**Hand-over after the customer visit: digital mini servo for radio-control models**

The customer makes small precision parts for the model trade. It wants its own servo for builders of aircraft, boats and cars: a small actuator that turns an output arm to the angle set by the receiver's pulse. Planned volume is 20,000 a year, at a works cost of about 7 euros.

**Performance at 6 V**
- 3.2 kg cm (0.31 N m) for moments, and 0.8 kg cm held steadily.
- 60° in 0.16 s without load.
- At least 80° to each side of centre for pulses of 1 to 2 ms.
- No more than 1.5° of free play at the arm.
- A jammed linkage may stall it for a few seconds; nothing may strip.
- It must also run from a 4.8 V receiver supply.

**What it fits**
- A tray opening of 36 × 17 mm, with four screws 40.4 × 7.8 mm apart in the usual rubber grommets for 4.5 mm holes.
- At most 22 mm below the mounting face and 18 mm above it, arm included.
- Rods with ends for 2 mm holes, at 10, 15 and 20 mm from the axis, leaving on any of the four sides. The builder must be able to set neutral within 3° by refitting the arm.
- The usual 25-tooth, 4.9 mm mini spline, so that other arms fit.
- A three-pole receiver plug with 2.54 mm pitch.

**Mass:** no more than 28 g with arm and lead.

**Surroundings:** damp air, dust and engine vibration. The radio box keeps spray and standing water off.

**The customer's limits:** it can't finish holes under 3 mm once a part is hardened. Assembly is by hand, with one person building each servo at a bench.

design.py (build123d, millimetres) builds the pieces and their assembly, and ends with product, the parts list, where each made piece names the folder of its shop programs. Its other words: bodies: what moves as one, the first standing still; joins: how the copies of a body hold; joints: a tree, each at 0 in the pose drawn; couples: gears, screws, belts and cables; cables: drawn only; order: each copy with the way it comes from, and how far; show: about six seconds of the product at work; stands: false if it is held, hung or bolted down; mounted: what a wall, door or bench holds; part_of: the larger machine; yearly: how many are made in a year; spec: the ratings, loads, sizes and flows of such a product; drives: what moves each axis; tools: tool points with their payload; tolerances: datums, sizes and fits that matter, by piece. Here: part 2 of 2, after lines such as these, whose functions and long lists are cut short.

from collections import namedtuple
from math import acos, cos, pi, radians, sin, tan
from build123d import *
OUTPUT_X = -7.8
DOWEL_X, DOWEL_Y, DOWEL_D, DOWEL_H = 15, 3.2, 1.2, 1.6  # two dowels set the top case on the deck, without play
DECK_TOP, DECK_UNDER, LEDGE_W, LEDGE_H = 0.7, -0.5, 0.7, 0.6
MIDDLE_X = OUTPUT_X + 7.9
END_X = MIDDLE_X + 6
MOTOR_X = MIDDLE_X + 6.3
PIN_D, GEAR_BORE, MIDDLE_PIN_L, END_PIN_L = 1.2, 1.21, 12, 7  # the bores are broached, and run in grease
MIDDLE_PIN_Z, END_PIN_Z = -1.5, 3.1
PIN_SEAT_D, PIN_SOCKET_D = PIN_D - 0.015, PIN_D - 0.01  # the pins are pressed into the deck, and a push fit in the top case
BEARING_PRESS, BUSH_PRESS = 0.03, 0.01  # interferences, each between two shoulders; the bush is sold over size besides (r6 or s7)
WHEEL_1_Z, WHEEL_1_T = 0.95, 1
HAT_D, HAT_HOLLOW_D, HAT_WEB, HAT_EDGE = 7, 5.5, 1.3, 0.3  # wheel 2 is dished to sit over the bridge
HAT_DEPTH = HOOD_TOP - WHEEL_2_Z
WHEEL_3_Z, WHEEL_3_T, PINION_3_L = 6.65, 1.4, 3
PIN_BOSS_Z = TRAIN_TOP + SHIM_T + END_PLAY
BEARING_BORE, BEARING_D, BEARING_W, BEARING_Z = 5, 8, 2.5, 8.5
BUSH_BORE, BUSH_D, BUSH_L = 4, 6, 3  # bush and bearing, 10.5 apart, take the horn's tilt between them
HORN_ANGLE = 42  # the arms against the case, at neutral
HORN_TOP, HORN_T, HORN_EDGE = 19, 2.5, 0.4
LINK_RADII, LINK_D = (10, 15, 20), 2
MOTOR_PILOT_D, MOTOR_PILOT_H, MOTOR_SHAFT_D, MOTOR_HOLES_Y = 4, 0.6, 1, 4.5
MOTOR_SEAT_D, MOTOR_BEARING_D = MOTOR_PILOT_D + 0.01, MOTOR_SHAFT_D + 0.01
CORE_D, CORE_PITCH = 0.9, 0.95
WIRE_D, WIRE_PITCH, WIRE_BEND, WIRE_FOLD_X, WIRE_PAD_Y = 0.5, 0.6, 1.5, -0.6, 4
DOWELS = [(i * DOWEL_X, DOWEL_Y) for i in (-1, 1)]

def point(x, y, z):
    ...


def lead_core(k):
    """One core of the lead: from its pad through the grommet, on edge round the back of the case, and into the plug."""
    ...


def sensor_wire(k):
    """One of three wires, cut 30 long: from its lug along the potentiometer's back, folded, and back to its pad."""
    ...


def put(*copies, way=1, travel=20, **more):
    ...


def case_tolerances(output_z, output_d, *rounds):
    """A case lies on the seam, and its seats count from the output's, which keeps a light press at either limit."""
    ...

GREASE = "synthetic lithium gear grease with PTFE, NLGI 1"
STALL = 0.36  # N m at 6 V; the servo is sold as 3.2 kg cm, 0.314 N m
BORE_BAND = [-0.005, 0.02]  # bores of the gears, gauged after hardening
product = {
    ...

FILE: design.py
    # 2.1 mN m x 252 x 0.7 (greased teeth and pins) stalled, and under a third of it lasting.
    # 17000 rpm / 252, less the train's drag, is 0.16 s for 60 degrees without load.
    "drives": [{"joint": "output", "by": ["Motor stator-1", "Motor rotor-1"], "rated": 0.105, "peak": STALL, "speed": 375, "brake": False}],
    # The payload is the rating of 3.2 kg cm as a rod's pull at the outer hole. As on any hobby servo it is for moments; a third of it may last.
    "tools": [{"on": "Horn-1", "at": point(OUTPUT_X + LINK_RADII[-1] * cos(radians(HORN_ANGLE - 90)), LINK_RADII[-1] * sin(radians(HORN_ANGLE - 90)), HORN_TOP), "payload_kg": 1.6}],
    # Rail V+: 4.8 to 6 V from the receiver, by the red and brown cores to J1; it feeds the MOSFET bridge Q1 to Q4 and regulator U2.
    # This motor takes 0.7 A stalled; lead, tracks and bridge are sized for the 2.2 A of the strongest motors of its class.
    # Rail +3V3: from U2, 5 mA, for controller U1 and the potentiometer.
    # Motor: driven and braked by the bridge, whose drivers Q5 and Q6 lock each other out; its two tabs are soldered into the board at M1.
    # Potentiometer: three wires to RV1's pads, its wiper through R8 on U1's converter.
    # Command: the orange core to J1 and through R1 to U1. There is no holding brake and no stop button; without power it stops.
    # The cores bend down into J1's holes, where a dab of adhesive anchors them; drawn ending on the pads
    "cables": [
        *[{"d": CORE_D, "finish": f"{colour} plastic", "through": lead_core(k)} for k, colour in ((-1, "orange"), (0, "red"), (1, "brown"))],
        *[{"d": WIRE_D, "finish": f"{colour} plastic", "through": sensor_wire(k)} for k, colour in ((-1, "black"), (0, "white"), (1, "red"))],
    ],
    "order": [
        put("Middle case-1"),
        put("Output bush-1"),
        put("End pin-1"),  # an anvil through the motor's seat bears the bridge
        {"group": "motor", "steps": [put("Motor stator-1", "Motor rotor-1"), put("Motor pinion-1", travel=5)]},
        put("@motor", way=-1),
        put("Motor screw-1", "Motor screw-2"),
        # Each gear goes in with grease in its bore and on its teeth and end faces, 0.15 g in all; the bush is filled with oil as sold.
        {"put": ["First gear-1"], "path": [[-1.5, 0, 0], [0, 0, 10]], "grease": GREASE},
        put("Middle pin-1"),
        put("Second gear-1", grease=GREASE),
        put("Output gear-1", grease=GREASE),
        put("Shim-3", travel=10),
        put("Third gear-1", grease=GREASE),
        put("Shim-1", "Shim-2", "Output shim-1", travel=10),
        {"group": "top", "steps": [put("Top case-1"), put("Bearing inner ring-1", "Bearing outer ring-1", way=-1)]},
        put("@top"),
        put("Potentiometer body-1", "Potentiometer shaft-1", way=-1),  # with its three wires soldered on
        put("Sensor screw-1", "Sensor screw-2", way=-1),
        # The wires are soldered to the board while it lies beside the case, and fold as it goes in over the motor's tabs.
        put("Control board-1", "Grommet-1", way=-1, travel=10),
        put("Bottom cover-1", way=-1, travel=10),
        put("Case screw-1", "Case screw-2", "Case screw-3", "Case screw-4", way=-1, travel=25),
        put("Label-1", travel=10),
        put("Horn-1", travel=10),
        put("Horn screw-1", travel=10),
        put("Plug-1", travel=10),  # it is crimped on the lead beforehand, and comes in with the board
    ],
    "show": [
        {"move": {"output": 60}, "seconds": 1},
        {"move": {"output": -60}, "seconds": 1.4},
        {"move": {"output": 90}, "seconds": 1.4},
        {"move": {"output": -90}, "seconds": 1.4},
        {"move": {"output": 0}, "seconds": 1},
    ],
    # Both cases hold the axes within 0.02 of their places, counted from the output's seat, and the dowels set the one over the other.
    "tolerances": {
        "Middle case": case_tolerances(DECK_TOP - BUSH_L / 2, BUSH_D - BUSH_PRESS, (MIDDLE_X, 0, MIDDLE_PIN_Z + 1, PIN_SEAT_D), (END_X, 0, END_PIN_Z + 1, PIN_SEAT_D),
                                       (MOTOR_X, 0, DECK_UNDER + MOTOR_PILOT_H / 2, MOTOR_SEAT_D), *[(x, y, DOWEL_H / 2, DOWEL_D) for x, y in DOWELS]),
        "Top case": case_tolerances(BEARING_Z + BEARING_W / 2, BEARING_D - BEARING_PRESS, *[(x, 0, PIN_BOSS_Z + 1, PIN_SOCKET_D) for x in (MIDDLE_X, END_X)],
                                    (*DOWELS[0], DOWEL_H / 2, DOWEL_D)),
        **{name: {"features": [{"at": [0, 0, z], "d": GEAR_BORE, "size": BORE_BAND}]}
           for name, z in (("First gear", WHEEL_1_T), ("Second gear", HAT_DEPTH + HAT_WEB), ("Third gear", WHEEL_3_T))},
    },
    "stands": False,
    "mounted": ["Top case-1"],
    "part_of": "radio-controlled model",
    "spec": {
        "grams": 22,
        "volts": 6,
        "loads": [{"joint": "output", "newton_metres": STALL}],
    },
}
